**Background**

A builder of packaging-machine axes supplies a large manufacturer and reopens its prices every year. It needs a flange-mounted AC servo motor that drives each axis from a separate 460 V class drive. The maker winds and assembles electric motors.

**Goals**

- 14 N m continuous at stall, 34 N m for short accelerations, 3.2 kW at 3,000 rpm.
- Rotor inertia below 0.001 kg m², for quick indexing.
- Absolute position within one turn, without backlash between shaft and sensor, and a winding over-temperature signal.
- Cable outlets that can face forward, outward or rearward.
- Position sensor and cable sockets replaceable without unsoldering the winding.
- A mid-priced product: cost matters, but a stopped machine costs the user more.

**Constraints**

- 6,000 motors a year.
- Machine side: 110 mm pilot recess and four bolts through 10 mm holes on a 130 mm circle. Shaft end 24 k6 x 50 mm, with an 8 x 7 x 32 mm key and an M8 end thread. Existing M23 power and feedback plugs.
- With the outlets forward: at most 285 mm behind the mounting face, 110 mm above the shaft axis and 126 mm wide. At most 13 kg.
- Shaft load 900 N across the middle of the shaft end and 300 N inward along it. Bearing fatigue life 20,000 h under both at 3,000 rpm.
- Still air at 40 °C, with no fan or coolant. The motor stands on an aluminium plate 305 x 305 x 12.7 mm.
- Dry, dusty halls: IP50.
- The maker's ovens stop at 190 °C. Skilled wiring labour is short, so leads should be made up at a bench.

**Design reasoning**

**What the numbers ask for**

At 3,000 rpm, 3.2 kW is 3,200 / 314 = 10.2 N m, so stall torque sets the copper and rated speed adds the iron loss. The shaft must take 900 N at 25 mm in front of the mounting face, 300 N inward and 34 N m. All the heat has to leave through the frame and the plate.

**Long and thin, without gears**

A small fast motor with a 3:1 gearbox would run at 9,000 rpm, multiply its inertia by nine at the output and put backlash between shaft and sensor. An induction motor would make heat in the rotor, where still air can't reach it. I choose a permanent-magnet rotor on the output shaft.

Torque follows diameter squared times length; inertia follows the fourth power of diameter. The rotor is 51 mm over its magnets and 162.4 mm long with its end rings. At 7.2 g/cm³ that is 2.4 kg, and 2.4 x 0.0255² / 2 = 0.00078 kg m². A shorter 60 mm rotor of equal torque would have 0.00078 x (60/51)² = 0.00108, over the limit. The length fits, so the thin rotor wins.

**Twelve teeth, ten poles**

The stack is 152.6 mm long with a 53 mm bore. An aramid wrap brings the rotor to 51.8 mm, which leaves a 0.6 mm gap. Each 7 mm tooth carries one coil of 60 turns of 0.85 mm wire. Two coils in series make a path, and two paths make a phase. With about 1.35 T in the tooth, a path links about 0.16 Wb, and 1.5 x 5 x 0.16 x √2 gives 1.7 N m per ampere. Stall then needs about 8.2 A, or 4.1 A per wire: 7.2 A/mm². The peak needs about 22 A, because the iron begins to saturate. The back voltage at 3,000 rpm is about 312 V, within the drive's reach.

Separate tooth segments would take more wire, but twelve stacks must then be joined into a round bore. A one-piece ring keeps the bore round by its die. Its 3 mm slot mouths pass a 2.4 mm winding needle, and half a coil side filled with copper is enough.

The iron sees 5 x 50 = 250 Hz. Eddy loss rises with thickness squared, so I use 0.35 mm M270-35A; 0.5 mm sheet would double that share. At this volume a progressive die pays.

**Getting 200 W out**

At 3.2 kW I estimate 200 W of loss. Frame sides and both plate faces give about 0.30 m². At 10 W/m²K the rise is 67 K, so the frame runs near 107 °C. This governs much of the rest: FKM seals, polyurea grease, potted coils and an encoder rated for 115 °C.

The housing is a 6063-T6 extrusion, bored to 102 mm. The stack goes in up to 0.15 mm tight. At 170 °C the bore grows 0.35 mm, which leaves 0.2 mm to lower the stator in, within the ovens' reach. At 115 °C aluminium outgrows steel by 0.11 mm. The loosest fit, 0.128 mm, then keeps 0.02 mm, which still presses at about 0.9 MPa, and with friction of 0.15 holds over 300 N m. The stack's own tolerance isn't in that sum: 0.018 mm undersize would use up the press. It has to be set before stator screws are ruled out.

**Bearings and shaft**

The bearing centres are 196.5 mm apart, and the load hangs 42.5 mm in front of the first. The front bearing takes 900 x 239 / 196.5 = 1,095 N, the rear 195 N. With 300 N of thrust the front bearing's equivalent load is about 1.2 kN. A 6305, rated near 22.5 kN, gives (22.5/1.2)³ million turns, about 35,000 h. A 6205 fits the same shaft but, near 14 kN, gives under 12,000 h.

The 6305 is fixed by a lip in the flange, a collar on the shaft, two circlips and picked shims. The rear 6204 floats against a 90 N wave washer, so the frame can grow. Its 47 mm outside also passes the 53 mm stator bore, so the finished rotor goes in from the front.

The shaft is C45. At its circlip groove, 23.9 mm across, bending is 900 x 34 / 1,340 = 23 MPa, or about 70 MPa with a notch factor of three, where C45 bears about 200. At 34 N m the coupling presses the key's 3 x 32 mm flank at 30 MPa, of about 100 allowed.

Six sintered hubs carry 60 glued magnets. The hubs are bonded to the shaft: 34 N m over the 12,900 mm² left by keyways and chamfers, at 15 mm radius, is 0.18 MPa. Two keys line up the magnet beds.

**Ends that fit a 114 mm square**

The mounting bolts own the corners of the flange, so eight M5 body screws sit in open notches beside them, heads 2.5 mm below the mounting face. The housing's corners are hollowed to give the bolt heads room.

Flange, rear shield and rear cover are A380 die castings; 6,000 a year carries the dies. Only seats, spigots, faces, grooves and holes are cut. O-rings seal both housing joints, and a foam gasket seals the cover.

**Wiring without cut leads**

The 24 coil ends are soldered into a ring board, which makes the phases and the star point. Three 140 °C switches in series give the over-temperature signal. Two headers reach through windows in the rear shield, so the shield comes off without a lead being cut, once the encoder is off and two plugs are pulled.

Straight sockets would put plug and cable above the 110 mm limit. Bought M23 elbows keep the top at 99 mm and swing 180 degrees outward. Their leads rise along the swivel axes, where they twist instead of bending. Each harness is made up on its socket at the bench.

The encoder sits on a 1:10 taper. A slotted steel tether stops its body turning, yet gives way to runout and shaft growth.

**Order of assembly and service**

The stack is bonded, lined, capped, wound and soldered to its board, then shrunk into the housing and potted. The rotor goes in with the flange already on it. Rear shield, encoder, sockets and cover follow. For service, the cover's four screws open the way to the encoder, and both sockets unplug inside, where three screws free the clips and the earth lead. The plug housings come off before the leads are drawn out through the 12 mm bushes. A potted winding can't be repaired; stator and housing are replaced together.

**Check against the brief**

- 14 and 34 N m, 3.2 kW at 3,000 rpm: to be tested. The calculation reaches them, but the winding's heat at stall still has to be worked out against its 140 °C switches.
- Inertia: met, about 0.0008 of 0.001 kg m².
- Position and over-temperature signals: met. The encoder is clamped to the output shaft.
- Outlets: met, 180 degrees each.
- Service without unsoldering the winding: met.
- Machine interfaces: met for the 110 mm pilot, 130 mm bolt circle and keyed 24 k6 x 50 mm shaft end. The pin layouts of the existing M23 plugs have to be asked of the buyer. The screw notches nick the pilot and leave about 89 % of its face.
- Size: met, 257.7 of 285 mm behind the face over the cover screws, 99 of 110 mm above the axis, 114.4 of 126 mm wide over the labels.
- Mass: met, 11.8 of 13 kg.
- Shaft loads and fatigue life: met with the 90 N spring, about 35,000 h for 20,000. Grease life at this heat is to be tested.
- 40 °C in still air: to be tested. I estimate 101 to 109 °C at the encoder, a thin margin below 115.
- IP50: to be tested. The shaft has no seal beyond the bearing's own; a 62 mm seat is left for one.
- Oven limit: met for the shrink fit, at 170 °C. The stack's bonding varnish has to be a grade that bakes below 190 °C.
- Bench wiring: met, both harnesses are made up on their sockets.
- Volume: the tooling suits 6,000 a year. Price: not costed; due before release.

Two weak spots remain. An inward push above the 90 N spring load, such as the brief's 300 N, moves the shaft through the front bearing's clearance; the spring has to exceed 300 N, and the bearing lives be worked out again. The aluminium seat also opens about 0.05 mm round the front bearing when hot; it needs a tighter bore or a steel liner.

design.py (build123d, millimetres) builds the pieces and their assembly, and ends with product, the parts list, where each made piece names the folder of its shop programs. Its other words: bodies: what moves as one, the first standing still; joins: how the copies of a body hold; joints: a tree, each at 0 in the pose drawn; after: joints that move first; holds_by: the pair that keeps a setting, or hand, or load; flexible: thin and springy; order: each copy with the way it comes from, and how far; show: about six seconds of the product at work; stands: false if it is held, hung or bolted down; mounted: what a wall, door or bench holds; in_place: wound, tied or threaded where it sits; carries: the load of its use; yearly: how many are made in a year; spec: the ratings, loads, sizes and flows of such a product; drives: what moves each axis; tools: tool points with their payload; harnesses: wires and cables with their ends, holds and runs, cut to length. Part 1 of 2:

FILE: design.py
"""Flanged brushless AC servo motor: 130 mm frame, 12 slots, 10 poles, 14 N m, 3000 rpm, 460 V class.

Pieces that lie on the shaft's axis are built about their own Z, which points to the rear; their Y is up.
Sizes that end in _AT are measured along the shaft from the mounting face.
"""
import functools
import math

from build123d import *


# Frame
SQUARE = 114
HALF = SQUARE / 2
STOCK = 0.5  # on the machined faces of the die castings
LEAD_IN = 0.5

# Front flange, IEC 60072 FF130
FLANGE_T, FLANGE_CORNER = 12, 6
BOLT_CIRCLE, BOLT_HOLE = 130, 10
PILOT_D, PILOT_H, PILOT_BORE = 110, 2.7, 98
NOSE_D = 75
POCKET_FLOOR, WEB = 7, 4
SPOKE_W, SPOKE_TOP = 18, -0.5
BODY_SCREW_CIRCLE = 120
FRONT_SCREW_TURNS = [corner + side for corner in (45, 135, 225, 315) for side in (-15, 15)]
NOTCH_DEPTH, NOTCH_R, NOTCH_FROM, NOTCH_TO, NOTCH_SLANT = 7.5, 5.5, 19, 36, 50
FRONT_HUB_D, FRONT_LIP_BORE, FRONT_LIP_T = 71, 55, 3
SPIGOT_L, SPIGOT_WALL, SPIGOT_PLAY = 7, 4, 0.06
RIB_T, RIM_CORE, RIM_CORE_D = 3, (52.2, 17), 4.5

# O-rings: 1.5 cord, squeezed by a fifth
CORD, GLAND_DEPTH, GLAND_W = 1.5, 1.2, 2

# Housing
HOUSING_L = 208
HOUSING_END_AT = FLANGE_T + HOUSING_L
FLAT = 35.5  # half the width of each flat side
CHANNEL_R, TOP_EDGE_R, SIDE_EDGE_R = 12, 3, 1  # the channels leave a wall of 4.2 to bear the stator's shrink fit
FLUTE_FROM, FLUTE_ROOT, FLUTE_TO, FLUTE_DEPTH = 14, 21.5, 26, 4.5
FRONT_BORE = 100
BODY_THREAD_L, BODY_HOLE_L = 14, 17
REAR_SCREW_TURNS = (30, 150, 240, 300)
WARNING_LABEL, WARNING_LABEL_AT = (40, 23), 187
RATING_LABEL, RATING_LABEL_AT = (90, 24), 150
LABEL_T, LABEL_CORNER = 0.2, 2.5

# Stator
SLOTS = 12
SLOT_PITCH = 360 / SLOTS
# In the housing's H6 bore the stack is 0.128 to 0.15 tight; a frame at 115 C takes 0.11 off, and the rest holds 300 N m
STATOR_D, STATOR_BORE, STATOR_SHRINK = 102, 53, 0.15
SHEET, SHEETS = 0.35, 436  # thin, for low iron loss at speed; stacked to length, within half a sheet
STACK_AT = 42
STACK_L = SHEET * SHEETS
STACK_END_AT = STACK_AT + STACK_L
TOOTH_W, TOOTH_NECK, TOOTH_ROOT = 7, 28.6, 45.3  # neck and root from the axis
SLOT_MOUTH, TIP_BACK, SLOT_CORNER = 3, 27.6, 0.7  # the mouth passes a winding needle of 2.4
PEG_R, PEG_HOLE, PEG_PLAY, PEG_L = 48, (1.6, 3), 0.1, 2
LINER_T, LINER_LIP, LINER_LAP = 0.5, 2.6, 3  # the lap over each cap makes the way from wire to iron 3.5
CAP_WALL, CAP_H, CAP_W, CAP_FOOT_W, CAP_FOOT_TO, CAP_PLAY = 1.2, 12, 20, 12, 49.3, 0.05
CAP_INNER_H, CAP_INNER_W, CAP_INNER_FROM = 8, 9.6, 26.8
SADDLE_H, SADDLE_R = 5, 1.5
# Nested layers would hold 75 turns; the 60 fill half of a coil side with copper, and leave the needle its gap
WIRE_D, COIL_TURNS = 0.85, 60
COIL_FROM, COIL_TO, NEEDLE_GAP = 28.9, TOOTH_ROOT - SLOT_CORNER, SLOT_MOUTH
TAIL_R, TAIL_SIDE, TAIL_LOW, TAIL_HOLE = 47, 3, 7.5, 1.1
BOARD_D, BOARD_BORE, BOARD_T = 99, 59, 2
BOARD_AT = STACK_END_AT + CAP_H
TAIL_TOP = CAP_H + BOARD_T + 1
POTTING_H, POTTING_MOUTH = CAP_H + BOARD_T + 3, 57
# The board's headers, for gold-plated Mega-Fit 2x2 (120 C) and Mini-Fit Sigma 2x1 (125 C) plugs, stand out through windows in the rear shield
HEADER_R, POWER_TURN, SIGNAL_TURN = 37, -15, 165
HEADERS = {POWER_TURN: (12.1, 14.1), SIGNAL_TURN: (5.5, 11.1)}  # along the radius, and across it with the latch's ramp
HEADER_HOLES = {POWER_TURN: (1.8, [(-2.85, 3.7), (2.85, 3.7), (-2.85, -2), (2.85, -2), (5.33, -4.77)]),  # pins 1 to 4, and the peg
                SIGNAL_TURN: (1.4, [(0, -3.25), (0, 2.25)])}
HEADER_JOINT = (3.8, 3.8, 1.2)  # a pin and its solder, under the board
PHASE_PINS = {"U": 1, "V": 2, "W": 4}
# One thermal switch lies between the two coils of a pair in each phase
SWITCH_TURNS = {"U": 135, "V": 195, "W": 255}
SWITCH_SIZE, SWITCH_R, SWITCH_SUNK = (6, 2.8, 12), 32.5, 8
SWITCH_LEAD_D, SWITCH_CORE_D, SWITCH_PITCH, SWITCH_HOLE = 1.6, 0.5, 2.8, 0.8

# Shaft: the end is to IEC 60072, 24 k6 x 50, tapped M8 behind a 60 degree centre
END_D, END_L = 24, 50
END_THREAD, END_THREAD_L, END_HOLE_L = 8, 19, 23
KEY_W, KEY_H, KEY_L, KEYWAY_DEPTH = 8, 7, 32, 4  # DIN 6885 B
KEYWAY_W = KEY_W - 0.03  # P9
KEYWAY_CUTTER, KEY_TURN = 32, 145
COLLAR_D, SEAT_D, STUB_D = 35, 30, 14
SEAT_PLAY, RING_PRESS, JOURNAL_PRESS = 0.03, 0.06, 0.005  # the hubs slide on cold and are bonded; heat takes 0.03 off the rings' fit
TAPER_AT, TAPER_D, TAPER_L, TAPER = 229, 10, 12, 0.1  # 1:10 seat of the encoder
TAIL_THREAD_L, TAIL_HOLE_L = 10, 13

# Bearings: bore, outside, width and the inner ring's shoulder, ISO 15
FRONT_BEARING, FRONT_BEARING_AT = (25, 62, 17, 36.6), 9  # 6305
REAR_BEARING, REAR_BEARING_AT = (20, 47, 14, 28.6), 207  # 6204
COLLAR_AT = FRONT_BEARING_AT + FRONT_BEARING[2]
BALLS, BEARING_SHIELD_T, BEARING_SHIELD_SUNK = 8, 0.6, 0.6
FLOAT_PLAY = 0.02
BORE_CLIP_T, BORE_CLIP_GROOVE, BORE_CLIP_SLOT = 2, 65, 2.15  # DIN 472
BORE_CLIP_LUG, BORE_CLIP_BACK, BORE_CLIP_HOLE, BORE_CLIP_GAP, BORE_CLIP_TURN = 7.3, 5.5, 2.5, 8.1, 128
SHAFT_CLIP_T, SHAFT_CLIP_GROOVE, SHAFT_CLIP_SLOT = 1.2, 23.9, 1.3  # DIN 471
SHAFT_CLIP_LUG, SHAFT_CLIP_BACK, SHAFT_CLIP_HOLE, SHAFT_CLIP_GAP, SHAFT_CLIP_WIDE = 4.4, 3, 2, 4.2, 4
# DIN 988 shims behind both circlips, picked at assembly to leave the fixed bearing under 0.05 of end play
BORE_SHIM, SHAFT_SHIM = (62, 50, 1), (35, 25, SHAFT_CLIP_SLOT - SHAFT_CLIP_T)
BORE_CLIP_AT = FRONT_BEARING_AT - BORE_SHIM[2] - BORE_CLIP_T
WAVE_D, WAVE_BORE, WAVE_T, WAVE_H = 46.6, 39.2, 0.6, 2.2  # 3.9 high when free

# Rotor
POLES, ROWS = 10, 6
ROW_L = 25.4
ROTOR_END_AT = STACK_AT + ROWS * ROW_L
HUB_RIB_H, MAGNET_BED, MAGNET_PLAY = 1, 21.8, 0.2
MAGNET_W, MAGNET_D, WRAP_T = 12, 51, 0.4
RING_D, RING_T = MAGNET_D, 5
FRONT_RING_BORE, REAR_RING_BORE = 32, 27  # each ring is tight only on a short step of its own
# Two keys, DIN 6885 A, line up the magnet beds of three hubs each
HUB_KEY_W, HUB_KEY_L, HUB_KEY_SUNK, HUB_KEYWAY_DEPTH = 6, 70, 3.5, 2.8
HUB_KEY_SEAT_W, HUB_KEYWAY_W = HUB_KEY_W - 0.03, HUB_KEY_W + 0.05  # P9 in the shaft, D10 in the hubs
HUB_KEY_SEAT_L = HUB_KEY_L + 0.3
HUB_KEYS_AT = [STACK_AT + k * ROWS * ROW_L / 4 for k in (1, 3)]
HUB_TURN = KEY_TURN + 90

# Rear shield; its own z starts at the housing's end
SHIELD_L, SHIELD_PLATE, SHIELD_WALL, SHIELD_LEDGE, SHIELD_DRAFT = 32, 4, 3, 0.3, 0.5
BEVEL_TOP, BEVEL_FOOT, LOBE = 41.4, 49.7, 24.5
CHEEK, CHEEK_RAMP, CHEEK_FALL, SKIRT = 17.5, 1.5, 1, 30
CHAMBER = [(20.5, -52.7, 2.5), (20.5, -48, 3), (45.2, -23.3, 3), (45.2, -12.4, 5), (52.7, -12.4, 2),
           (52.7, 12.4, 2), (45.2, 12.4, 5), (45.2, 23.3, 3), (28.5, 43, 3), (28.5, 52.5, 2.5),
           (12.4, 52.5, 2), (12.4, 47.8, 2), (6, 47.8, 2), (6, 52.5, 2)]  # two ribs keep the inner connector screws' holes blind
REAR_HUB_D, DOME_H, STUB_HOLE = 55, 5.7, 26
REAR_HUB_L = HOUSING_END_AT - REAR_BEARING_AT
SPRING_FLOOR = REAR_BEARING_AT + REAR_BEARING[2] + WAVE_H - HOUSING_END_AT
WINDOWS, WINDOW_CORNER = {POWER_TURN: (15, 22), SIGNAL_TURN: (12, 19)}, 2.5
SHIELD_CORES = [((49.5, -26.5), 7.5, 24), ((51.4, -18), 4.8, 16), ((51.2, 18.8), 4.8, 16)]  # place, diameter and depth
BUSH_D, BUSH_T, BUSH_L, BUSH_PLAY = 16, 1, 6, 0.1
POST_D, POST_H = 8, 14
EARTH_R, EARTH_TURN, LOCK_WASHER_T, LUG_T = 44, 9, 0.5, 0.8
CLIP_POST_R, CLIP_TURNS = 42, (38, 142)
SMALL_THREAD_L, SMALL_HOLE_L = 8.5, 10.5  # M4 holes
PAD_THREAD_L, PAD_HOLE_L = 6.5, 7.5  # M3 holes

# Rear cover
GASKET_T, GASKET_FITTED, COVER_T = 1.5, 1, 2.5  # closed-cell foam, squeezed by a third
COVER_FOOT_D = 7.6
COVER_AT = HOUSING_END_AT + SHIELD_L + GASKET_FITTED
COVER_LIP_H, COVER_LIP_T, COVER_LIP_PLAY = 3, 1.8, 0.3
COVER_SCREWS = [(x, y) for x in (51.3, -51.3) for y in (18.5, -18.5)]

# Encoder and tether
ENCODER_D, ENCODER_L, ENCODER_SHAFT_D = 50, 22, 16
ENCODER_SCREW_R, ENCODER_WEB = 16, 3
SOCKET_X, SOCKET_Y, SOCKET_Z = -28, -14, 10
TETHER_T, TETHER_BORE, TETHER_R, TETHER_POST_H = 0.3, 17, 34, 8.5
TETHER_X, TETHER_Y, TETHER_PAD = 22, 25, 3.5  # half the plate's width and height, and half a screw pad's width
LEAF_W, LEAF_L, LEAF_SLOT = 1.2, 16, 1.5  # 80 N/mm across the shaft either way, 1400 N m/rad about it
TETHER_AT = HOUSING_END_AT + TETHER_POST_H
TETHER_SPACER = 1  # keeps the encoder's rim off the tether, which flexes 0.6 each way
ENCODER_AT = TETHER_AT + TETHER_T + TETHER_SPACER
ENCODER_SCREW_AT = TAPER_AT + TAPER_L + 1 + ENCODER_WEB

# M23 angled swivel receptacles; their own z is the swivel, and the barrel points to -x
SWIVEL_AT, SWIVEL_SIDE = 237.5, 20.5
BASE_W, BASE_T, BASE_PITCH, BASE_RECESS_R, BASE_COLLAR_H, BASE_BORE = 28, 4.5, 22.6, 3.7, 11, 14
BASE_SEAL = 18
NECK_D, SWIVEL_D, SWIVEL_H, SWIVEL_SEAL_H = 24, 19.4, 16, 13.5
ELBOW_D, ELBOW_H, ELBOW_NOSE, ELBOW_HEEL, ELBOW_BORE = 26, 29, 24, 15.5, 21
DIMPLE_X, DIMPLE_D, DIMPLE_DEPTH = 5.5, 3.5, 0.8
BARREL_D, BARREL_BORE, BARREL_MOUTH = 23, 20.6, 45
POWER_NOSE_D, POWER_NOSE_L = 21.6, 6
BARREL_COLLAR_D, BARREL_COLLAR_W, BARREL_SPIGOT = 25, 2.5, 6
INSERT_FACE, INSERT_BACK = 33, 16
CONTACT_TIP, CONTACT_TAIL = {2: 43.5, 1: 39.5}, 13

# Cable clips
CLIP_W, CLIP_T, CLIP_REACH, CLIP_TAIL = 10, 1.2, 8, 5
POWER_BUNDLE, SIGNAL_BUNDLE = 5, 3

PITCH = {3: 0.5, 4: 0.7, 5: 0.8, 8: 1.25}
TAP_DRILL = {3: 2.5, 4: 3.3, 5: 4.2, 8: 6.8}
CLEARANCE = {3: 3.4, 4: 4.5, 5: 5.5}
ON_BASE = (Align.CENTER, Align.CENTER, Align.MIN)
HANGING = (Align.CENTER, Align.CENTER, Align.MAX)


def turned(x, y, degrees):
    c, s = math.cos(math.radians(degrees)), math.sin(math.radians(degrees))
    return x * c - y * s, x * s + y * c


def polar(radius, degrees):
    return turned(radius, 0, degrees)


def lean(height, degrees):
    return height * math.tan(math.radians(degrees))


BOLTS = [polar(BOLT_CIRCLE / 2, a) for a in (45, 135, 225, 315)]
FRONT_SCREWS = [polar(BODY_SCREW_CIRCLE / 2, a) for a in FRONT_SCREW_TURNS]
REAR_SCREWS = [polar(BODY_SCREW_CIRCLE / 2, a) for a in REAR_SCREW_TURNS]
CLIP_POSTS = [polar(CLIP_POST_R, a) for a in CLIP_TURNS]
EARTH_POST = polar(EARTH_R, EARTH_TURN)
TETHER_POSTS = [(0, TETHER_R), (0, -TETHER_R)]
ENCODER_SCREWS = [(ENCODER_SCREW_R, 0), (-ENCODER_SCREW_R, 0)]
BASE_SCREWS = [(x * BASE_PITCH / 2, y * BASE_PITCH / 2) for x in (-1, 1) for y in (-1, 1)]
POWER_PINS = dict(zip("ABCD", [polar(5.6, a) for a in (-10, 57, 123, 190)]))
SPARE_PINS = [(0, -1)] + [polar(6.2, a) for a in (225, 255, 285, 315)]
FEEDBACK_PINS = {str(k + 1): p for k, p in enumerate(
    [polar(6.4, 105 + 33 * k) for k in range(11)] + [polar(3.2, 90 + 72 * k) for k in range(5)] + [(0, 0)])}


def outline(corners, plane=Plane.XY):
    """A sketch through corners (x, y) or (x, y, radius)."""
    with BuildSketch() as sketch:
        with BuildLine():
            Polyline(*[c[:2] for c in corners], close=True)
        make_face()
        for corner in corners:
            if len(corner) > 2:
                fillet(sketch.vertices().sort_by_distance((*corner[:2], 0))[0], corner[2])
    face = sketch.face()
    return plane * (face if face.normal_at().Z > 0 else -face)


def section(corners):
    """Half the section of a round piece, through corners (radius, z)."""
    return outline(corners, Plane.XZ)


def drafted(sketch, height, angle):
    """A sketch drawn out along Z by height, up or down, with walls that lean in by angle."""
    base = Plane((0, 0, sketch.center().Z), z_dir=(0, 0, height))
    with BuildPart() as body:
        extrude(sketch, abs(height), dir=base.z_dir)
        draft([f for f in body.faces() if abs(f.normal_at().Z) < 0.5], base, angle)
    return body.part


def both_sides(corners):
    return corners + [(-c[0], *c[1:]) for c in reversed(corners)]


def top_and_bottom(corners):
    return [(c[0], -c[1], *c[2:]) for c in reversed(corners)] + corners


def rounded_rectangle(length, width, radius):
    return [(x * length / 2, y * width / 2, radius) for x, y in ((1, 1), (-1, 1), (-1, -1), (1, -1))]


def radial(radius, turn, z=0):
    """A place whose X points away from the axis."""
    return Location((*polar(radius, turn), z), (0, 0, turn))


def tapped_hole(size, thread, depth):
    """The room of a tapped hole that runs from z = 0 downward."""
    core = TAP_DRILL[size] / 2
    with BuildPart() as hole:
        revolve(section([(0, 0), (size / 2, 0), (size / 2, -thread), (core, -thread), (core, -depth), (0, -depth - lean(core, 20))]), Axis.Z)
    return hole.part


def plain_ring(outside, bore, length, edge=0.0):
    with BuildPart() as ring:
        with BuildSketch():
            Circle(outside / 2)
            Circle(bore / 2, mode=Mode.SUBTRACT)
        extrude(amount=length)
        if edge:
            chamfer(ring.edges().filter_by(GeomType.CIRCLE), edge)
    return ring.part


# ---------------------------------------------------------------- frame

@functools.cache
def flange_casting():
    """The front flange as it leaves the die, parted at its rear face."""
    face, nose, back = -STOCK, -PILOT_H - STOCK, FLANGE_T + STOCK
    seat, hub_end, web_back = FRONT_BEARING[1] / 2, COLLAR_AT + FRONT_LIP_T, POCKET_FLOOR + WEB
    spigot, spigot_end = FRONT_BORE / 2, FLANGE_T + SPIGOT_L
    inner = spigot - SPIGOT_WALL
    with BuildPart() as pockets:
        revolve(section([(NOSE_D / 2, nose), (PILOT_BORE / 2, nose), (PILOT_BORE / 2 - 0.5, POCKET_FLOOR, 1.5), (NOSE_D / 2 + 0.5, POCKET_FLOOR, 1.5)]), Axis.Z)
        with BuildSketch(Plane.XY.offset(SPOKE_TOP)):
            with PolarLocations((NOSE_D + PILOT_BORE) / 4, 4, 45):
                Rectangle(SPOKE_W, SPOKE_W)
        extrude(amount=FLANGE_T, taper=-4, mode=Mode.SUBTRACT)
    with BuildPart() as casting:
        add(drafted(outline(both_sides(top_and_bottom([(HALF, HALF, FLANGE_CORNER)])), Plane.XY.offset(back)), face - back, 1.3))
        Cylinder(spigot, 4 * FLANGE_T, mode=Mode.SUBTRACT)
        revolve(section([
            (seat - 0.3, nose), (PILOT_D / 2 + 0.3, nose), (PILOT_D / 2 + STOCK, face), (spigot + 0.6, back),
            (spigot + 0.3, spigot_end), (inner + 0.5, spigot_end), (inner, web_back, 1.5), (FRONT_HUB_D / 2 + 0.8, web_back, 1.5),
            (FRONT_HUB_D / 2, hub_end, 1), (FRONT_LIP_BORE / 2, hub_end), (FRONT_LIP_BORE / 2 + 0.3, COLLAR_AT - STOCK), (seat - 1, COLLAR_AT - STOCK)]), Axis.Z)
        add(pockets.part, mode=Mode.SUBTRACT)
        # Spokes, ear roots and rim are cored out from behind, and ribs tie the bearing hub to the spigot
        with BuildSketch(Plane.XY.offset(back), mode=Mode.PRIVATE) as hollows:
            with PolarLocations((FRONT_HUB_D / 2 + inner) / 2 + 0.4, 4, 45):
                SlotOverall(SPOKE_W - 4, 8.5, rotation=90)
            with PolarLocations(spigot + 4.6, 4, 45):
                SlotOverall(SPOKE_W - 2, 6, rotation=90)
            with PolarLocations(0, 4):
                with Locations(*top_and_bottom([RIM_CORE])):
                    Circle(RIM_CORE_D / 2)
        for hollow in hollows.sketch.faces():
            add(drafted(hollow, SPOKE_TOP + WEB - back, 3), mode=Mode.SUBTRACT)
        with BuildSketch(Plane.XY.offset(web_back - 1)):
            with PolarLocations((FRONT_HUB_D / 2 + inner) / 2 + 0.5, 4):
                Rectangle(inner - FRONT_HUB_D / 2 + 3, RIB_T + 0.5)
        extrude(amount=spigot_end - web_back - 1, taper=3)
        # Open notches for the heads of the eight body screws
        rise = NOTCH_TO - NOTCH_FROM
        notch = [(HALF + lean(2, NOTCH_SLANT), NOTCH_FROM - 2), (HALF + lean(2, NOTCH_SLANT), NOTCH_TO), (HALF - lean(rise, NOTCH_SLANT), NOTCH_TO, NOTCH_R)]
        for turn in (0, 90, 180, 270):
            for side in (1, -1):
                corners = [(*turned(c[0], side * c[1], turn), *c[2:]) for c in notch]
                add(drafted(outline(corners, Plane.XY.offset(NOTCH_DEPTH)), nose - NOTCH_DEPTH, -1.5), mode=Mode.SUBTRACT)
        with Locations(*[(x, y, face) for x, y in BOLTS]):
            Cone(BOLT_HOLE / 2 - 0.3, BOLT_HOLE / 2 - 0.9, back - face, align=ON_BASE, mode=Mode.SUBTRACT)
    return casting.part


def spigot_line(diameter, root, way):
    """A spigot with its O-ring groove and lead-in, as (radius, z) from its root to its tip."""
    r, groove = (diameter - SPIGOT_PLAY) / 2, diameter / 2 - GLAND_DEPTH
    near, far = (SPIGOT_L - GLAND_W) / 2, (SPIGOT_L + GLAND_W) / 2
    line = [(r, 0), (r, near), (groove, near), (groove, far), (r, far), (r, SPIGOT_L - 2 * LEAD_IN), (r - LEAD_IN, SPIGOT_L)]
    return [(radius, root + way * z) for radius, z in line]


def make_front_flange():
    seat, pilot, out = FRONT_BEARING[1] / 2, PILOT_D / 2, -2 * PILOT_H
    clip_from, clip_to = BORE_CLIP_AT, BORE_CLIP_AT + BORE_CLIP_SLOT
    with BuildPart() as flange:
        add(flange_casting())
        # Mounting face, pilot, seat for a 25 x 62 x 7 shaft seal, circlip groove and bearing seat
        revolve(section([
            (0, out), (SQUARE, out), (SQUARE, 0), (pilot, 0), (pilot, LEAD_IN - PILOT_H), (pilot - LEAD_IN, -PILOT_H),
            (seat + 1, -PILOT_H), (seat, 1.5 - PILOT_H), (seat, clip_from), (BORE_CLIP_GROOVE / 2, clip_from),
            (BORE_CLIP_GROOVE / 2, clip_to), (seat, clip_to), (seat, COLLAR_AT), (0, COLLAR_AT)]), Axis.Z, mode=Mode.SUBTRACT)
        revolve(section([(SQUARE, FLANGE_T), *spigot_line(FRONT_BORE, FLANGE_T, 1), (SQUARE, FLANGE_T + SPIGOT_L + 1)]), Axis.Z, mode=Mode.SUBTRACT)
        with Locations(*[(x, y, FLANGE_T) for x, y in BOLTS]):
            Hole(BOLT_HOLE / 2, FLANGE_T)
        with Locations(*[(x, y, FLANGE_T) for x, y in FRONT_SCREWS]):
            Hole(CLEARANCE[5] / 2, FLANGE_T)
    return flange.part


def housing_corners(fluted=True):
    flute = [(HALF, FLUTE_FROM, SIDE_EDGE_R), (HALF - FLUTE_DEPTH, FLUTE_ROOT, SIDE_EDGE_R), (HALF, FLUTE_TO, SIDE_EDGE_R)]
    channel = [(HALF, FLAT, SIDE_EDGE_R), (FLAT, FLAT, CHANNEL_R), (FLAT, HALF, TOP_EDGE_R)]
    return both_sides(top_and_bottom(flute + channel if fluted else channel))


def make_housing():
    front, rear, shoulder = FRONT_BORE / 2, STATOR_D / 2, STACK_AT - FLANGE_T
    with BuildPart() as housing:
        extrude(outline(housing_corners()), HOUSING_L)
        revolve(section([
            (0, 0), (front + LEAD_IN, 0), (front, 3 * LEAD_IN), (front, shoulder), (rear, shoulder),
            (rear, HOUSING_L - 3 * LEAD_IN), (rear + LEAD_IN, HOUSING_L), (0, HOUSING_L)]), Axis.Z, mode=Mode.SUBTRACT)
        hole = tapped_hole(5, BODY_THREAD_L, BODY_HOLE_L)
        with Locations(*[Location((x, y, 0), (180, 0, 0)) for x, y in FRONT_SCREWS], *[(x, y, HOUSING_L) for x, y in REAR_SCREWS]):
            add(hole, mode=Mode.SUBTRACT)
    return housing.part


def shield_corners(inset, skirt, top):
    """The bevelled outline of the rear shield: foot, skirt, raised cheek, screw lobe, bevel and connector pedestal."""
    side, flat = HALF - SHIELD_LEDGE - inset, FLAT - SHIELD_LEDGE - inset
    lobe, foot = LOBE - inset, BEVEL_FOOT - inset / 2
    return both_sides([
        (lobe, -side, 3), (lobe, -foot, 4), (lobe + foot - skirt, -skirt, 3), (side - CHEEK_FALL, -skirt, 3),
        *top_and_bottom([(side, CHEEK - inset), (side - CHEEK_FALL, CHEEK + CHEEK_RAMP - inset)]),
        (side - CHEEK_FALL, lobe, 3), (foot, lobe, 4), (flat, BEVEL_TOP - inset / 2, 2), (flat, top, 2)])


@functools.cache
def shield_casting():
    """The rear shield as it leaves the die, parted at the face that meets the housing."""
    face, end, pad = -STOCK, SHIELD_L + STOCK, HALF + 0.3
    spigot, hub, seat = STATOR_D / 2, REAR_HUB_D / 2, REAR_BEARING[1] / 2
    inner = spigot - SPIGOT_WALL
    plate = [(x, pad + SHIELD_DRAFT + SHIELD_LEDGE, 2) if y == HALF else (x, y, r) for x, y, r in housing_corners(False)]
    with BuildPart() as chamber:
        add(drafted(outline(both_sides(CHAMBER), Plane.XY.offset(end)), SHIELD_WALL - end, 1.8))
        fillet(chamber.edges().group_by(Axis.Z)[0], 1)
    with BuildPart() as casting:
        add(drafted(outline(plate, Plane.XY.offset(face)), SHIELD_PLATE - face, 2.3))
        loft([outline(shield_corners(0, FLAT - 0.5, pad + SHIELD_DRAFT), Plane.XY.offset(SHIELD_PLATE)),
              outline(shield_corners(SHIELD_DRAFT, SKIRT, pad), Plane.XY.offset(end))], ruled=True)
        add(chamber.part, mode=Mode.SUBTRACT)
        # Spigot, wall and bearing hub
        Cylinder(inner + 1, 2, align=HANGING, mode=Mode.SUBTRACT)
        Cylinder(seat + 1, 4 * SHIELD_WALL, mode=Mode.SUBTRACT)
        revolve(section([
            (STUB_HOLE / 2 + 0.3, SPRING_FLOOR - STOCK), (seat - 0.9, SPRING_FLOOR - STOCK), (seat - 0.3, -REAR_HUB_L), (hub - 0.3, -REAR_HUB_L, 1),
            (hub + 0.3, 0, 1.2), (inner, 0, 1.2), (inner + 0.5, -SPIGOT_L), (spigot + 0.3, -SPIGOT_L), (spigot + 0.6, face), (inner, SHIELD_WALL),
            (hub, SHIELD_WALL, 1), (hub - 1, DOME_H, 1), (STUB_HOLE / 2, DOME_H)]), Axis.Z)
        # Windows for the stator's two headers
        for turn, size in WINDOWS.items():
            window = outline(rounded_rectangle(*size, WINDOW_CORNER), Plane(radial(HEADER_R, turn, face)))
            add(drafted(window, DOME_H, -4), mode=Mode.SUBTRACT)
        # Skirts and screw lobes are cored out from the housing's side
        for place, d, depth in SHIELD_CORES:
            with Locations(*[(x, y, face) for x, y in both_sides([place])]):
                Cone(d / 2, d / 2 - lean(depth, 3.5), depth, align=ON_BASE, mode=Mode.SUBTRACT)
        with Locations(*[(x, y, end) for x, y in COVER_SCREWS]):
            Cone(0.9, 1.4, SMALL_THREAD_L - 1, align=HANGING, mode=Mode.SUBTRACT)  # cored leads for the drill
        # Posts for the tether, the cable clips and the earth lead
        for places, height in ((TETHER_POSTS, TETHER_POST_H), ([*CLIP_POSTS, EARTH_POST], POST_H)):
            with Locations(*[(x, y, 1) for x, y in places]):
                Cone(POST_D / 2 + 0.6, POST_D / 2, height - 1, align=ON_BASE)
    return casting.part


def pad_places():
    """Where the swivel axes meet the pedestal, as (x, z) of the rear shield."""
    return [(side * SWIVEL_SIDE, SWIVEL_AT - HOUSING_END_AT) for side in (1, -1)]


def make_rear_shield():
    seat = (REAR_BEARING[1] + FLOAT_PLAY) / 2
    m3, m4 = tapped_hole(3, PAD_THREAD_L, PAD_HOLE_L), tapped_hole(4, SMALL_THREAD_L, SMALL_HOLE_L)
    with BuildPart() as shield:
        add(shield_casting())
        split(bisect_by=Plane.XY.offset(SHIELD_L), keep=Keep.BOTTOM)
        split(bisect_by=Plane.ZX.offset(HALF), keep=Keep.BOTTOM)
        revolve(section([(SQUARE, 0), *spigot_line(STATOR_D, 0, -1), (SQUARE, -SPIGOT_L - 1)]), Axis.Z, mode=Mode.SUBTRACT)
        revolve(section([(0, SPRING_FLOOR), (seat, SPRING_FLOOR), (seat, 2 * LEAD_IN - REAR_HUB_L), (seat + LEAD_IN, -REAR_HUB_L), (0, -REAR_HUB_L)]), Axis.Z, mode=Mode.SUBTRACT)
        with Locations(*REAR_SCREWS):
            Hole(CLEARANCE[5] / 2, SHIELD_PLATE)
        with Locations(*TETHER_POSTS):
            Hole(3 / 2, TETHER_POST_H)
        with Locations(*[(x, y, SHIELD_L) for x, y in COVER_SCREWS], *[(x, y, POST_H) for x, y in (*CLIP_POSTS, EARTH_POST)]):
            add(m4, mode=Mode.SUBTRACT)
        with Locations(*[Location((x, HALF, z), (-90, 0, 0)) for x, z in pad_places()]):
            Cylinder(BASE_BORE / 2, PAD_HOLE_L + 1, align=HANGING, mode=Mode.SUBTRACT)
            Cylinder(BUSH_D / 2, BUSH_T, align=HANGING, mode=Mode.SUBTRACT)
            with Locations(*BASE_SCREWS):
                add(m3, mode=Mode.SUBTRACT)
    return shield.part


def cover_corners():
    return shield_corners(SHIELD_DRAFT, SKIRT, HALF)


def make_rear_cover():
    *walls, (side, _, _), _, (_, ribs, _), _, _ = CHAMBER
    opening = outline(both_sides([*walls, (side, ribs, 3)]))
    with BuildPart() as cover:
        # The lip that locates it in the chamber
        for inset, angle, mode in ((COVER_LIP_PLAY, 6, Mode.ADD), (COVER_LIP_PLAY + COVER_LIP_T, -6, Mode.SUBTRACT)):
            with BuildSketch(mode=Mode.PRIVATE) as lip:
                add(opening)
                offset(amount=-inset)
            add(drafted(lip.sketch, -COVER_LIP_H, angle), mode=mode)
        add(drafted(outline(cover_corners()), COVER_T, 3))
        fillet(cover.edges().group_by(Axis.Z)[-1], 1)
        # Four feet take the screws' force and set the gasket's squeeze
        with Locations(*[(x, y, -GASKET_FITTED) for x, y in COVER_SCREWS]):
            Cone(COVER_FOOT_D / 2, COVER_FOOT_D / 2 + 0.1, GASKET_FITTED, align=ON_BASE)
            Cone(CLEARANCE[4] / 2 + 0.3, CLEARANCE[4] / 2, COVER_T + GASKET_FITTED, align=ON_BASE, mode=Mode.SUBTRACT)
    return cover.part


def gasket_corners():
    """The cover's outline, cut back so that the gasket passes inside the four feet."""
    bottom, foot, _, _, _, (side, _), _, _, _, lobe, bevel, top, *_ = cover_corners()
    x, y = (c - COVER_FOOT_D / 2 - 0.3 for c in COVER_SCREWS[0])
    low, high = foot[1] + x - foot[0], lobe[1] + (bevel[1] - lobe[1]) * (lobe[0] - x) / (lobe[0] - bevel[0])
    return both_sides([bottom, foot, (x, low, 2), *top_and_bottom([(side, y, 0.5), (x, y, 4)]), (x, high, 2), bevel, top])


def make_cover_gasket():
    with BuildPart() as gasket:
        extrude(outline(gasket_corners()), GASKET_T)
        extrude(outline(both_sides(CHAMBER)), GASKET_T, mode=Mode.SUBTRACT)
    return gasket.part


def label(size):
    with BuildPart() as film:
        with BuildSketch():
            RectangleRounded(*size, LABEL_CORNER)
        extrude(amount=LABEL_T)
    return film.part


def make_warning_label():
    return label(WARNING_LABEL)


def make_rating_label():
    return label(RATING_LABEL)


# ---------------------------------------------------------------- stator

def slot_wall():
    """One side of a slot that lies along +X: the back of the tooth tip, the neck and the root."""
    flank = [turned(r, TOOTH_W / 2, -SLOT_PITCH / 2) for r in (TOOTH_NECK, TOOTH_ROOT)]
    return [(TIP_BACK, -SLOT_MOUTH / 2), *flank]


def slot_line(start):
    """From start round the slot's neck, root and floor to the same place on the other side."""
    side = [start, *slot_wall()[1:]]
    return [*side, (TOOTH_ROOT / math.cos(math.pi / SLOTS), 0), *[(x, -y) for x, y in reversed(side)]]


def slot_corners():
    first, *round_corners, last = slot_line(slot_wall()[0])
    mouth = STATOR_BORE / 2 - 1
    return [(mouth, first[1]), first, *[(*p, SLOT_CORNER) for p in round_corners], last, (mouth, last[1])]


def make_lamination():
    slot = outline(slot_corners())
    with BuildPart() as lamination:
        with BuildSketch():
            Circle((STATOR_D + STATOR_SHRINK) / 2)
            Circle(STATOR_BORE / 2, mode=Mode.SUBTRACT)
            with PolarLocations(0, SLOTS, SLOT_PITCH / 2):
                add(slot, mode=Mode.SUBTRACT)
            with PolarLocations(PEG_R, SLOTS):
                Rectangle(*PEG_HOLE, mode=Mode.SUBTRACT)  # for the stacking pins, then for the caps' pegs
        extrude(amount=SHEET)
    return lamination.part


def liner_line():
    """The corners of the slot liner's outer face."""
    tip, neck = (Vector(p) for p in slot_wall()[:2])
    edge = neck + (tip - neck).normalized() * LINER_LIP
    return slot_line((edge.X, edge.Y))


@functools.cache
def make_slot_liner():
    with BuildPart() as liner:
        with BuildSketch(Plane.XY.offset(-LINER_LAP)):
            with BuildLine():
                FilletPolyline(*liner_line(), radius=SLOT_CORNER)
                offset(amount=LINER_T, side=Side.LEFT)
            make_face()
        extrude(amount=STACK_L + 2 * LINER_LAP, dir=(0, 0, 1))
    return liner.part


@functools.cache
def cap_body():
    """A tooth cap's saddle, two cheeks and foot. It keeps within its tooth's outline, so that the liners' ends lap it on both sides."""
    neck, root, half, draft = TOOTH_NECK - CAP_PLAY, TOOTH_ROOT + CAP_PLAY, TOOTH_W / 2 - CAP_PLAY, 0.5
    tip_x, tip_y = turned(*slot_wall()[0], SLOT_PITCH / 2)
    shoulder = neck - (TOOTH_NECK - tip_x) * (CAP_INNER_W / 2 - half) / (tip_y - TOOTH_W / 2)
    with BuildPart() as cap:
        saddle = both_sides([(half, 0), (half - lean(SADDLE_H, draft), SADDLE_H, SADDLE_R)])
        extrude(outline(saddle, Plane.YZ.offset(neck - CAP_WALL / 2)), root - neck + CAP_WALL)
        inner_cheek = top_and_bottom([(neck, half - 0.1), (shoulder, CAP_INNER_W / 2), (CAP_INNER_FROM, CAP_INNER_W / 2)])
        add(drafted(outline(inner_cheek), CAP_INNER_H, draft))
        add(drafted(outline(top_and_bottom([(root + CAP_WALL, CAP_W / 2), (root, CAP_W / 2)])), CAP_H, draft))
        add(drafted(outline(top_and_bottom([(CAP_FOOT_TO, CAP_FOOT_W / 2, 1), (root + CAP_WALL / 2, CAP_FOOT_W / 2)])), CAP_WALL, 2 * draft))
        # Notches that lead the coil's two ends out
        for side in (TAIL_SIDE, -TAIL_SIDE):
            low, gap = TAIL_LOW - WIRE_D / 2 - 0.2, WIRE_D / 2 + 0.2
            notch = [(side - gap, low), (side + gap, low), (side + gap + 0.3, CAP_H), (side - gap - 0.3, CAP_H)]
            extrude(outline(notch, Plane.YZ.offset(root)), CAP_WALL, mode=Mode.SUBTRACT)
    return cap.part


def make_tooth_cap():
    hollow = rounded_rectangle(TOOTH_ROOT - TOOTH_NECK, TOOTH_W - 2 * CAP_WALL, 1)
    with BuildPart() as cap:
        add(cap_body())
        add(drafted(outline(hollow, Plane(((TOOTH_NECK + TOOTH_ROOT) / 2, 0, 0))), SADDLE_H - CAP_WALL, 4), mode=Mode.SUBTRACT)
        # A flat-sided peg places the cap and keeps it in line with its tooth
        with BuildSketch():
            with Locations((PEG_R, 0)):
                Rectangle(*[side - PEG_PLAY for side in PEG_HOLE])
        extrude(amount=-PEG_L, taper=1)
        chamfer(cap.edges().group_by(Axis.Z)[0], 0.3)
    return cap.part


def coil_outline(r, build):
    """A turn round the lined tooth and its two saddles, r from the axis, on top of layers that are build thick."""
    corners = rounded_rectangle(TOOTH_W + 2 * (LINER_T + build), STACK_L + 2 * (SADDLE_H + build), SADDLE_H - LINER_LAP + build)
    return outline(corners, Plane((r, 0, STACK_L / 2), x_dir=(0, 1, 0), z_dir=(1, 0, 0)))


@functools.cache
def coil_room():
    """A coil's outside, with its two ends."""
    with BuildPart() as room:
        loft([coil_outline(r, lean(r, SLOT_PITCH / 2) - (NEEDLE_GAP + TOOTH_W) / 2 - LINER_T) for r in (COIL_FROM, COIL_TO)], ruled=True)
        for side in (TAIL_SIDE, -TAIL_SIDE):
            start = (COIL_TO - 1, side, STACK_L + TAIL_LOW)
            with BuildLine() as tail:
                FilletPolyline(start, (TAIL_R, side, STACK_L + TAIL_LOW), (TAIL_R, side, STACK_L + TAIL_TOP), radius=2 * WIRE_D)
            with BuildSketch(Plane(start, z_dir=(1, 0, 0))):
                Circle(WIRE_D / 2)
            sweep(path=tail.wire())
    return room.part


def make_coil():
    with BuildPart() as coil:
        add(coil_room())
        extrude(coil_outline(0, 0), STATOR_D / 2, mode=Mode.SUBTRACT)
    return coil.part


def make_connection_board():
    with BuildPart() as board:
        with BuildSketch():
            Circle(BOARD_D / 2)
            Circle(BOARD_BORE / 2, mode=Mode.SUBTRACT)
            with PolarLocations(TAIL_R, SLOTS):
                with GridLocations(0, 2 * TAIL_SIDE, 1, 2):
                    Circle(TAIL_HOLE / 2, mode=Mode.SUBTRACT)
            with Locations(*[radial(SWITCH_R, turn) for turn in SWITCH_TURNS.values()]):
                with GridLocations(SWITCH_PITCH, 0, 2, 1):
                    Circle(SWITCH_HOLE / 2, mode=Mode.SUBTRACT)
            for turn, (d, places) in HEADER_HOLES.items():
                with Locations(*[turned(HEADER_R + x, y, turn) for x, y in places]):
                    Circle(d / 2, mode=Mode.SUBTRACT)
        extrude(amount=BOARD_T)
    return board.part


def make_thermal_switch():
    """The switch in its double insulating cap; its two leads keep their insulation up to the board."""
    *across, length = SWITCH_SIZE
    with BuildPart() as switch:
        with BuildSketch():
            SlotOverall(*across)
        extrude(amount=length)
        fillet(switch.edges().group_by(Axis.Z)[0], 1)
        for d, top in ((SWITCH_LEAD_D, CAP_H), (SWITCH_CORE_D, TAIL_TOP)):
            with BuildSketch(Plane.XY.offset(length)):
                with GridLocations(SWITCH_PITCH, 0, 2, 1):
                    Circle(d / 2)
            extrude(amount=SWITCH_SUNK + top - length)
    return switch.part


def make_potting():
    """Resin, cast under vacuum: round both coil heads, in the needle gaps, and over the board with all its joints."""
    coil, cap, liner, switch = coil_room(), cap_body(), make_slot_liner(), make_thermal_switch()
    bore, top = STATOR_BORE / 2, STACK_L + POTTING_H
    # The bore flares to clear the rear bearing's hub. Resin in the small gaps of the slots is left out
    flare = [(POTTING_MOUTH / 2, top), (POTTING_MOUTH / 2, STACK_L + CAP_H - 1), (bore, STACK_L + CAP_INNER_H + 1)]
    with BuildPart() as potting:
        revolve(section([(bore, -CAP_H), (FRONT_BORE / 2, -CAP_H), (FRONT_BORE / 2, 0), (bore, 0)]), Axis.Z)
        revolve(section([(bore, STACK_L), (STATOR_D / 2, STACK_L), (STATOR_D / 2, top), *flare]), Axis.Z)
        with BuildSketch():
            with PolarLocations((TIP_BACK + TOOTH_ROOT) / 2, SLOTS, SLOT_PITCH / 2):
                Rectangle(TOOTH_ROOT - TIP_BACK + 1, NEEDLE_GAP - 0.3)
        extrude(amount=STACK_L)
        with PolarLocations(0, SLOTS):
            add(coil, mode=Mode.SUBTRACT)
            with Locations(Rotation(180, 0, 0), (0, 0, STACK_L)):
                add(cap, mode=Mode.SUBTRACT)
        with PolarLocations(0, SLOTS, SLOT_PITCH / 2):
            add(liner, mode=Mode.SUBTRACT)
        with Locations(*[radial(SWITCH_R, turn, STACK_L - SWITCH_SUNK) for turn in SWITCH_TURNS.values()]):
            add(switch, mode=Mode.SUBTRACT)
        with Locations((0, 0, STACK_L + CAP_H)):
            add(plain_ring(BOARD_D, BOARD_BORE, BOARD_T), mode=Mode.SUBTRACT)
        for turn, size in HEADERS.items():
            with Locations(radial(HEADER_R, turn, STACK_L + CAP_H + BOARD_T)):
                Box(*size, POTTING_H, align=ON_BASE, mode=Mode.SUBTRACT)
                with Locations(*[(x, y, -BOARD_T) for x, y in HEADER_HOLES[turn][1]]):
                    Box(*HEADER_JOINT, align=HANGING, mode=Mode.SUBTRACT)
    return potting.part


# ---------------------------------------------------------------- rotor

def shaft_steps():
    """Diameter, start and end of each cylinder of the shaft."""
    journal_end = REAR_BEARING_AT + REAR_BEARING[2] + 1
    seat_from, seat_to = STACK_AT, ROTOR_END_AT - 1  # the rear ring closes up on the hubs
    return [(END_D + JOURNAL_PRESS, -END_L, 0), (FRONT_BEARING[0] + JOURNAL_PRESS, 0, COLLAR_AT), (COLLAR_D, COLLAR_AT, STACK_AT - RING_T),
            (FRONT_RING_BORE + RING_PRESS, STACK_AT - RING_T, seat_from), (SEAT_D - SEAT_PLAY, seat_from, seat_to),
            (REAR_RING_BORE + RING_PRESS, seat_to, REAR_BEARING_AT),
            (REAR_BEARING[0] + JOURNAL_PRESS, REAR_BEARING_AT, journal_end), (STUB_D, journal_end, TAPER_AT)]


def shaft_line():
    """The shaft's outline as (radius, z), with a lead-in on each step."""
    line = []
    for d, start, end in shaft_steps():
        r = d / 2
        line += [(r - LEAD_IN, start), (r, start + LEAD_IN)] if start < COLLAR_AT else [(r, start)]
        line += [(r, end - LEAD_IN), (r - LEAD_IN, end)] if start > COLLAR_AT else [(r, end)]
    line = [p for k, p in enumerate(line) if math.dist(p, line[k - 1]) > 0.01]
    return line + [(TAPER_D / 2, TAPER_AT), ((TAPER_D - TAPER * TAPER_L) / 2, TAPER_AT + TAPER_L)]


def make_shaft():
    end_hole, tail_hole = tapped_hole(END_THREAD, END_THREAD_L, END_HOLE_L), tapped_hole(4, TAIL_THREAD_L, TAIL_HOLE_L)
    groove = plain_ring(COLLAR_D, SHAFT_CLIP_GROOVE, SHAFT_CLIP_SLOT)
    with BuildPart() as shaft:
        revolve(section([(0, -END_L), *shaft_line(), (0, TAPER_AT + TAPER_L)]), Axis.Z)
        with Locations((0, 0, FRONT_BEARING_AT - SHAFT_CLIP_SLOT)):
            add(groove, mode=Mode.SUBTRACT)
        with BuildSketch(Plane.XZ):
            with Locations((END_D / 2 - KEYWAY_DEPTH + KEYWAY_CUTTER / 2, -END_L)):
                SlotCenterToCenter(2 * KEY_L, KEYWAY_CUTTER, rotation=90)
        extrude(amount=KEYWAY_W / 2, both=True, mode=Mode.SUBTRACT)
        with BuildSketch(Plane.ZX.offset(SEAT_D / 2 - HUB_KEY_SUNK)):
            with Locations(*[(at, 0) for at in HUB_KEYS_AT]):
                SlotOverall(HUB_KEY_SEAT_L, HUB_KEY_SEAT_W)
        extrude(amount=HUB_KEY_W, mode=Mode.SUBTRACT)
        with Locations(Location((0, 0, -END_L), (180, 0, 0))):
            add(end_hole, mode=Mode.SUBTRACT)
            CounterSinkHole(1, END_THREAD / 2 + LEAD_IN, END_THREAD_L, 60)
        with Locations((0, 0, TAPER_AT + TAPER_L)):
            add(tail_hole, mode=Mode.SUBTRACT)
            CounterSinkHole(1, 4 / 2 + LEAD_IN, TAIL_THREAD_L, 60)
    return shaft.part


def make_key():
    with BuildPart() as key:
        Box(KEY_L, KEY_W, KEY_H, align=ON_BASE)
        chamfer(key.edges(), 0.3)
    return key.part


def make_hub_key():
    with BuildPart() as key:
        with BuildSketch():
            SlotOverall(HUB_KEY_L, HUB_KEY_W)
        extrude(amount=HUB_KEY_W)
        chamfer(key.edges().filter_by(Plane.XY), 0.3)
    return key.part


def hub_keyway():
    return outline(top_and_bottom([(SEAT_D / 2 + HUB_KEYWAY_DEPTH, HUB_KEYWAY_W / 2, 0.25), (0, HUB_KEYWAY_W / 2)]))


def hub_outline():
    """A rotor hub seen along the shaft: ten flat beds, with a rib between each two magnets."""
    edge = (MAGNET_W + MAGNET_PLAY) / 2
    bed = top_and_bottom([(MAGNET_BED, edge, 0.4), (MAGNET_BED + HUB_RIB_H, edge + 0.5)])
    return outline([(*turned(*p[:2], k * 360 / POLES), *p[2:]) for k in range(POLES) for p in bed])


def make_rotor_hub():
    with BuildPart() as hub:
        extrude(hub_outline(), ROW_L)
        Hole(SEAT_D / 2)
        chamfer(hub.edges().filter_by(GeomType.CIRCLE).group_by(SortBy.RADIUS)[-1], LEAD_IN)
        extrude(hub_keyway(), ROW_L, mode=Mode.SUBTRACT)
    return hub.part


def make_magnet():
    with BuildPart() as magnet:
        with BuildSketch():
            with Locations((-MAGNET_BED, 0)):
                Circle(MAGNET_D / 2)
            Rectangle(MAGNET_W, MAGNET_W, align=(Align.MIN, Align.CENTER), mode=Mode.INTERSECT)
        extrude(amount=ROW_L - MAGNET_PLAY)
    return magnet.part


def make_magnet_wrap():
    return plain_ring(MAGNET_D + 2 * WRAP_T, MAGNET_D, ROWS * ROW_L + 2 * RING_T)


def make_front_balance_ring():
    return plain_ring(RING_D, FRONT_RING_BORE, RING_T, LEAD_IN)


def make_rear_balance_ring():
    return plain_ring(RING_D, REAR_RING_BORE, RING_T, LEAD_IN)


# ---------------------------------------------------------------- bearings

def ball_track(bearing):
    """The radii of a bearing's pitch circle, of its balls and of its outer ring's shoulder."""
    bore, outside, _, shoulder = bearing
    return (bore + outside) / 4, 0.15 * (outside - bore), (bore + outside - shoulder) / 2


def make_inner_ring(bearing):
    bore, _, width, shoulder = bearing
    pitch, ball, _ = ball_track(bearing)
    with BuildPart() as ring:
        add(plain_ring(shoulder, bore, width, LEAD_IN))
        with Locations((0, 0, width / 2)):
            Torus(pitch, ball + 0.02, mode=Mode.SUBTRACT)
    return ring.part


def make_outer_ring(bearing):
    _, outside, width, _ = bearing
    pitch, ball, shoulder = ball_track(bearing)
    with BuildPart() as ring:
        add(plain_ring(outside, 2 * shoulder, width, LEAD_IN))
        with Locations((0, 0, width / 2)):
            with PolarLocations(pitch, BALLS, 20):
                Sphere(ball)
        with Locations((0, 0, width / 2 - 1)):
            add(plain_ring(2 * pitch + 3, 2 * pitch - 3, 2))
    return ring.part


def make_bearing_shield(bearing):
    return plain_ring(2 * ball_track(bearing)[2], bearing[3] + 0.4, BEARING_SHIELD_T)


def make_bore_circlip():
    outer = BORE_CLIP_GROOVE / 2
    reach, across = outer - BORE_CLIP_LUG + BORE_CLIP_HOLE, BORE_CLIP_GAP / 2 + BORE_CLIP_HOLE
    turn = math.asin(across / reach)
    with BuildPart() as ring:
        with BuildSketch() as flat:
            Circle(outer + BORE_CLIP_BACK)
            with Locations((0, -0.2 * BORE_CLIP_BACK)):
                Circle(outer - 0.8 * BORE_CLIP_BACK, mode=Mode.SUBTRACT)
            with Locations(Rotation(0, 0, math.degrees(turn))):
                with Locations((-BORE_CLIP_GAP / 4, -outer)):
                    Rectangle(2 * BORE_CLIP_HOLE + BORE_CLIP_GAP / 2, 2 * BORE_CLIP_LUG)
            mirror(about=Plane.YZ)
            Circle(outer, mode=Mode.INTERSECT)
            Rectangle(BORE_CLIP_GAP, 2 * outer, align=(Align.CENTER, Align.MAX), mode=Mode.SUBTRACT)
            fillet(flat.vertices(), 0.2 * BORE_CLIP_BACK)
            with Locations(*[(side * across, -reach * math.cos(turn)) for side in (-1, 1)]):
                Circle(BORE_CLIP_HOLE / 2, mode=Mode.SUBTRACT)
        extrude(amount=BORE_CLIP_T)
    return ring.part


def make_shaft_circlip():
    inner, across = SHAFT_CLIP_GROOVE / 2, (SHAFT_CLIP_GAP + SHAFT_CLIP_WIDE) / 2
    with BuildPart() as ring:
        with BuildSketch() as flat:
            with Locations((0, 0.2 * SHAFT_CLIP_BACK)):
                Circle(inner + 0.8 * SHAFT_CLIP_BACK)
            with Locations((-across, -0.6 * inner), (across, -0.6 * inner)):
                Rectangle(SHAFT_CLIP_WIDE, inner + SHAFT_CLIP_LUG, align=(Align.CENTER, Align.MAX))
            Circle(inner + SHAFT_CLIP_LUG, mode=Mode.INTERSECT)
            Circle(inner, mode=Mode.SUBTRACT)
            Rectangle(SHAFT_CLIP_GAP, inner + 2 * SHAFT_CLIP_LUG, align=(Align.CENTER, Align.MAX), mode=Mode.SUBTRACT)
            fillet(flat.vertices(), 0.15 * SHAFT_CLIP_BACK)
            down = math.sqrt((inner + SHAFT_CLIP_LUG - SHAFT_CLIP_HOLE) ** 2 - across**2)
            with Locations((-across, -down), (across, -down)):
                Circle(SHAFT_CLIP_HOLE / 2, mode=Mode.SUBTRACT)
        extrude(amount=SHAFT_CLIP_T)
    return ring.part


def make_wave_washer():
    wave, turns = (WAVE_H - WAVE_T) / 2, range(0, 360, 10)
    rims = [Edge.make_spline([(*polar(d / 2, a), wave + polar(wave, 3 * a)[0]) for a in turns], periodic=True) for d in (WAVE_BORE, WAVE_D)]
    with BuildPart() as washer:
        extrude(Face.make_surface_from_curves(*rims), amount=WAVE_T, dir=(0, 0, 1))
    return washer.part

# ---------------------------------------------------------------- encoder

def make_encoder_body():
    with BuildPart() as body:
        Cylinder(ENCODER_D / 2, ENCODER_L, align=ON_BASE)
        chamfer(body.edges().filter_by(GeomType.CIRCLE), 1)
        # Side socket for a JST ZH plug of eight ways
        with Locations((SOCKET_X - 3, SOCKET_Y, SOCKET_Z)):
            Box(18, 6, 16, align=(Align.MIN, Align.MAX, Align.CENTER))
        with Locations((SOCKET_X, SOCKET_Y, SOCKET_Z)):
            Box(3.6, 2 * 3.2, 13.7, mode=Mode.SUBTRACT)
        Hole(ENCODER_SHAFT_D / 2 + 0.1)
        with Locations(*ENCODER_SCREWS):
            Cylinder(3 / 2, 7, align=ON_BASE, mode=Mode.SUBTRACT)
    return body.part


def make_encoder_shaft():
    mouth = (TAPER_D - TAPER * (ENCODER_AT - TAPER_AT)) / 2
    seat = ENCODER_SCREW_AT - ENCODER_AT
    floor, outer = seat - ENCODER_WEB, ENCODER_SHAFT_D / 2
    with BuildPart() as shaft:
        revolve(section([(mouth, 0), (outer, 0), (outer, ENCODER_L - 1), (4, ENCODER_L - 1), (4, seat), (CLEARANCE[4] / 2, seat),
                         (CLEARANCE[4] / 2, floor), (mouth - TAPER * floor / 2, floor)]), Axis.Z)
    return shaft.part


def tether_corners():
    """The tether's plate, with an ear for each post."""
    return both_sides(top_and_bottom([(TETHER_X, TETHER_Y, 1.5), (TETHER_PAD, TETHER_Y, 0.6), (TETHER_PAD, TETHER_R + TETHER_PAD, 3)]))


def tether_slots():
    """Four slots, each of which frees a screw pad on two leaves along the plate's edge."""
    end, r = TETHER_PAD + LEAF_L, 0.6
    top, side, pad = TETHER_Y - LEAF_W, TETHER_X - LEAF_W, ENCODER_SCREW_R - TETHER_PAD
    for_post = both_sides([(end, top - LEAF_SLOT, r), (end, top, r)])
    for_encoder = top_and_bottom([(pad, TETHER_PAD, 3), (side, TETHER_PAD, r), (side, end, r), (side - LEAF_SLOT, end, r), (pad - LEAF_SLOT, TETHER_PAD, 3)])
    return [[(way * x, way * y, radius) for x, y, radius in slot] for slot in (for_post, for_encoder) for way in (1, -1)]


def make_encoder_tether():
    """The posts' leaves give along Y, the encoder's along X, and all along the shaft; torque loads them lengthwise."""
    with BuildPart() as tether:
        extrude(outline(tether_corners()), TETHER_T)
        for slot in tether_slots():
            extrude(outline(slot), TETHER_T, mode=Mode.SUBTRACT)
        Hole(TETHER_BORE / 2)
        with Locations(*TETHER_POSTS, *ENCODER_SCREWS):
            Hole(CLEARANCE[3] / 2)
    return tether.part


# ---------------------------------------------------------------- connectors

def make_connector_base():
    spigot, groove = SWIVEL_D / 2 - 0.05, SWIVEL_D / 2 - GLAND_DEPTH
    low, high = SWIVEL_SEAL_H - GLAND_W / 2, SWIVEL_SEAL_H + GLAND_W / 2
    recess = BASE_W - BASE_PITCH + 2 * BASE_RECESS_R
    with BuildPart() as base:
        with BuildSketch():
            RectangleRounded(BASE_W, BASE_W, 2.5)
        extrude(amount=BASE_COLLAR_H)
        chamfer(base.edges().group_by(Axis.Z)[-1], LEAD_IN)
        # The block's corners are recessed for the screw heads
        with BuildSketch(Plane.XY.offset(BASE_T)):
            with GridLocations(BASE_W, BASE_W, 2, 2):
                RectangleRounded(recess, recess, BASE_RECESS_R)
        extrude(amount=BASE_COLLAR_H, mode=Mode.SUBTRACT)
        revolve(section([(0, BASE_COLLAR_H), (spigot, BASE_COLLAR_H), (spigot, low), (groove, low),
                         (groove, high), (spigot, high), (spigot, SWIVEL_H), (0, SWIVEL_H)]), Axis.Z)
        Hole(BASE_BORE / 2)
        with Locations(*BASE_SCREWS):
            Hole(CLEARANCE[3] / 2)
        add(plain_ring(BASE_SEAL + CORD + GLAND_W, BASE_SEAL + CORD - GLAND_W, GLAND_DEPTH), mode=Mode.SUBTRACT)
    return base.part


BARREL_PLANE = Plane((0, 0, ELBOW_H), x_dir=(0, -1, 0), z_dir=(-1, 0, 0))


def make_connector_elbow():
    r = ELBOW_D / 2
    mitre = Plane((0, 0, ELBOW_H), z_dir=(-1, 0, 1))
    with BuildPart() as neck:
        revolve(section([(0, BASE_COLLAR_H), (NECK_D / 2, BASE_COLLAR_H), (NECK_D / 2, SWIVEL_H), (r, SWIVEL_H + 2), (r, ELBOW_H + ELBOW_D), (0, ELBOW_H + ELBOW_D)]), Axis.Z)
        split(bisect_by=mitre, keep=Keep.BOTTOM)
    with BuildPart() as elbow:
        with BuildSketch(BARREL_PLANE.offset(-ELBOW_D)):
            Circle(r)
        extrude(amount=ELBOW_D + ELBOW_NOSE)
        chamfer(elbow.edges().sort_by(Axis.X)[0], LEAD_IN)
        split(bisect_by=mitre)
        add(neck.part)
        split(bisect_by=Plane((0, 0, ELBOW_H), z_dir=(1, 0, 1)).offset(ELBOW_HEEL), keep=Keep.BOTTOM)
        # Shallow grip flutes along the arm and down both sides of the neck
        with BuildSketch(BARREL_PLANE):
            with Locations(*[polar(r + 0.5, a) for a in (30, 55, 125, 150)]):
                Circle(1)
        extrude(amount=ELBOW_NOSE - 3, mode=Mode.SUBTRACT)
        with BuildSketch(Plane.XY.offset(SWIVEL_H)):
            with Locations(*[polar(r + 0.5, side * a) for side in (1, -1) for a in (85, 110)]):
                Circle(1.2)
        extrude(amount=7, mode=Mode.SUBTRACT)
        # Dimple on the crown, by the heel
        with Locations((DIMPLE_X, 0, ELBOW_H + r)):
            Cylinder(DIMPLE_D / 2, 2 * DIMPLE_DEPTH, mode=Mode.SUBTRACT)
        Cylinder(SWIVEL_D / 2, SWIVEL_H + 0.2, align=ON_BASE, mode=Mode.SUBTRACT)
        Cylinder(BASE_BORE / 2 + 1, ELBOW_H, align=ON_BASE, mode=Mode.SUBTRACT)
        with Locations((0, 0, ELBOW_H)):
            Sphere(ELBOW_BORE / 2 - 0.2, mode=Mode.SUBTRACT)
        for d, start in ((ELBOW_BORE, 0), (BARREL_D, ELBOW_NOSE - BARREL_SPIGOT)):
            with BuildSketch(BARREL_PLANE.offset(start)):
                Circle(d / 2)
            extrude(amount=ELBOW_NOSE - start, mode=Mode.SUBTRACT)
    return elbow.part


def make_connector_barrel(nose=0):
    # The M23 x 1 coupling sleeve, with the collar that keeps its O-ring; the power sleeve has a plain nose before its thread
    r, collar, seal_end = BARREL_D / 2, BARREL_COLLAR_D / 2, ELBOW_NOSE + GLAND_DEPTH
    collar_end, thread_end = seal_end + BARREL_COLLAR_W, BARREL_MOUTH - nose
    tip = [(POWER_NOSE_D / 2, thread_end), (POWER_NOSE_D / 2, BARREL_MOUTH)] if nose else [(r - LEAD_IN, thread_end)]
    with BuildPart() as barrel:
        revolve(section([
            (BARREL_BORE / 2, ELBOW_NOSE - BARREL_SPIGOT), (r, ELBOW_NOSE - BARREL_SPIGOT), (r, seal_end), (collar, seal_end), (collar, collar_end, 0.5),
            (r - 0.5, collar_end), (r - 0.5, collar_end + 1), (r, collar_end + 1.5), (r, thread_end - LEAD_IN), *tip,
            (BARREL_BORE / 2, BARREL_MOUTH)]), Axis.Z)
    return barrel.part


def contact_insert(thick, thin, shroud):
    with BuildPart() as insert:
        with Locations((0, 0, INSERT_BACK)):
            Cylinder(BARREL_BORE / 2, INSERT_FACE - INSERT_BACK + shroud, align=ON_BASE)
        with BuildSketch(Plane.XY.offset(INSERT_FACE)):
            Circle(BARREL_BORE / 2 - 1)
            with Locations((0, BARREL_BORE / 2 - 1)):
                Rectangle(2, 2, mode=Mode.SUBTRACT)  # the key that clocks the plug
        extrude(amount=shroud, mode=Mode.SUBTRACT)
        for places, d in ((thick, 2), (thin, 1)):
            if places:
                with Locations(*places):
                    Cylinder(d / 2, BARREL_MOUTH, align=ON_BASE, mode=Mode.SUBTRACT)
    return insert.part


def make_power_insert():
    return contact_insert(POWER_PINS.values(), SPARE_PINS, BARREL_MOUTH - INSERT_FACE)
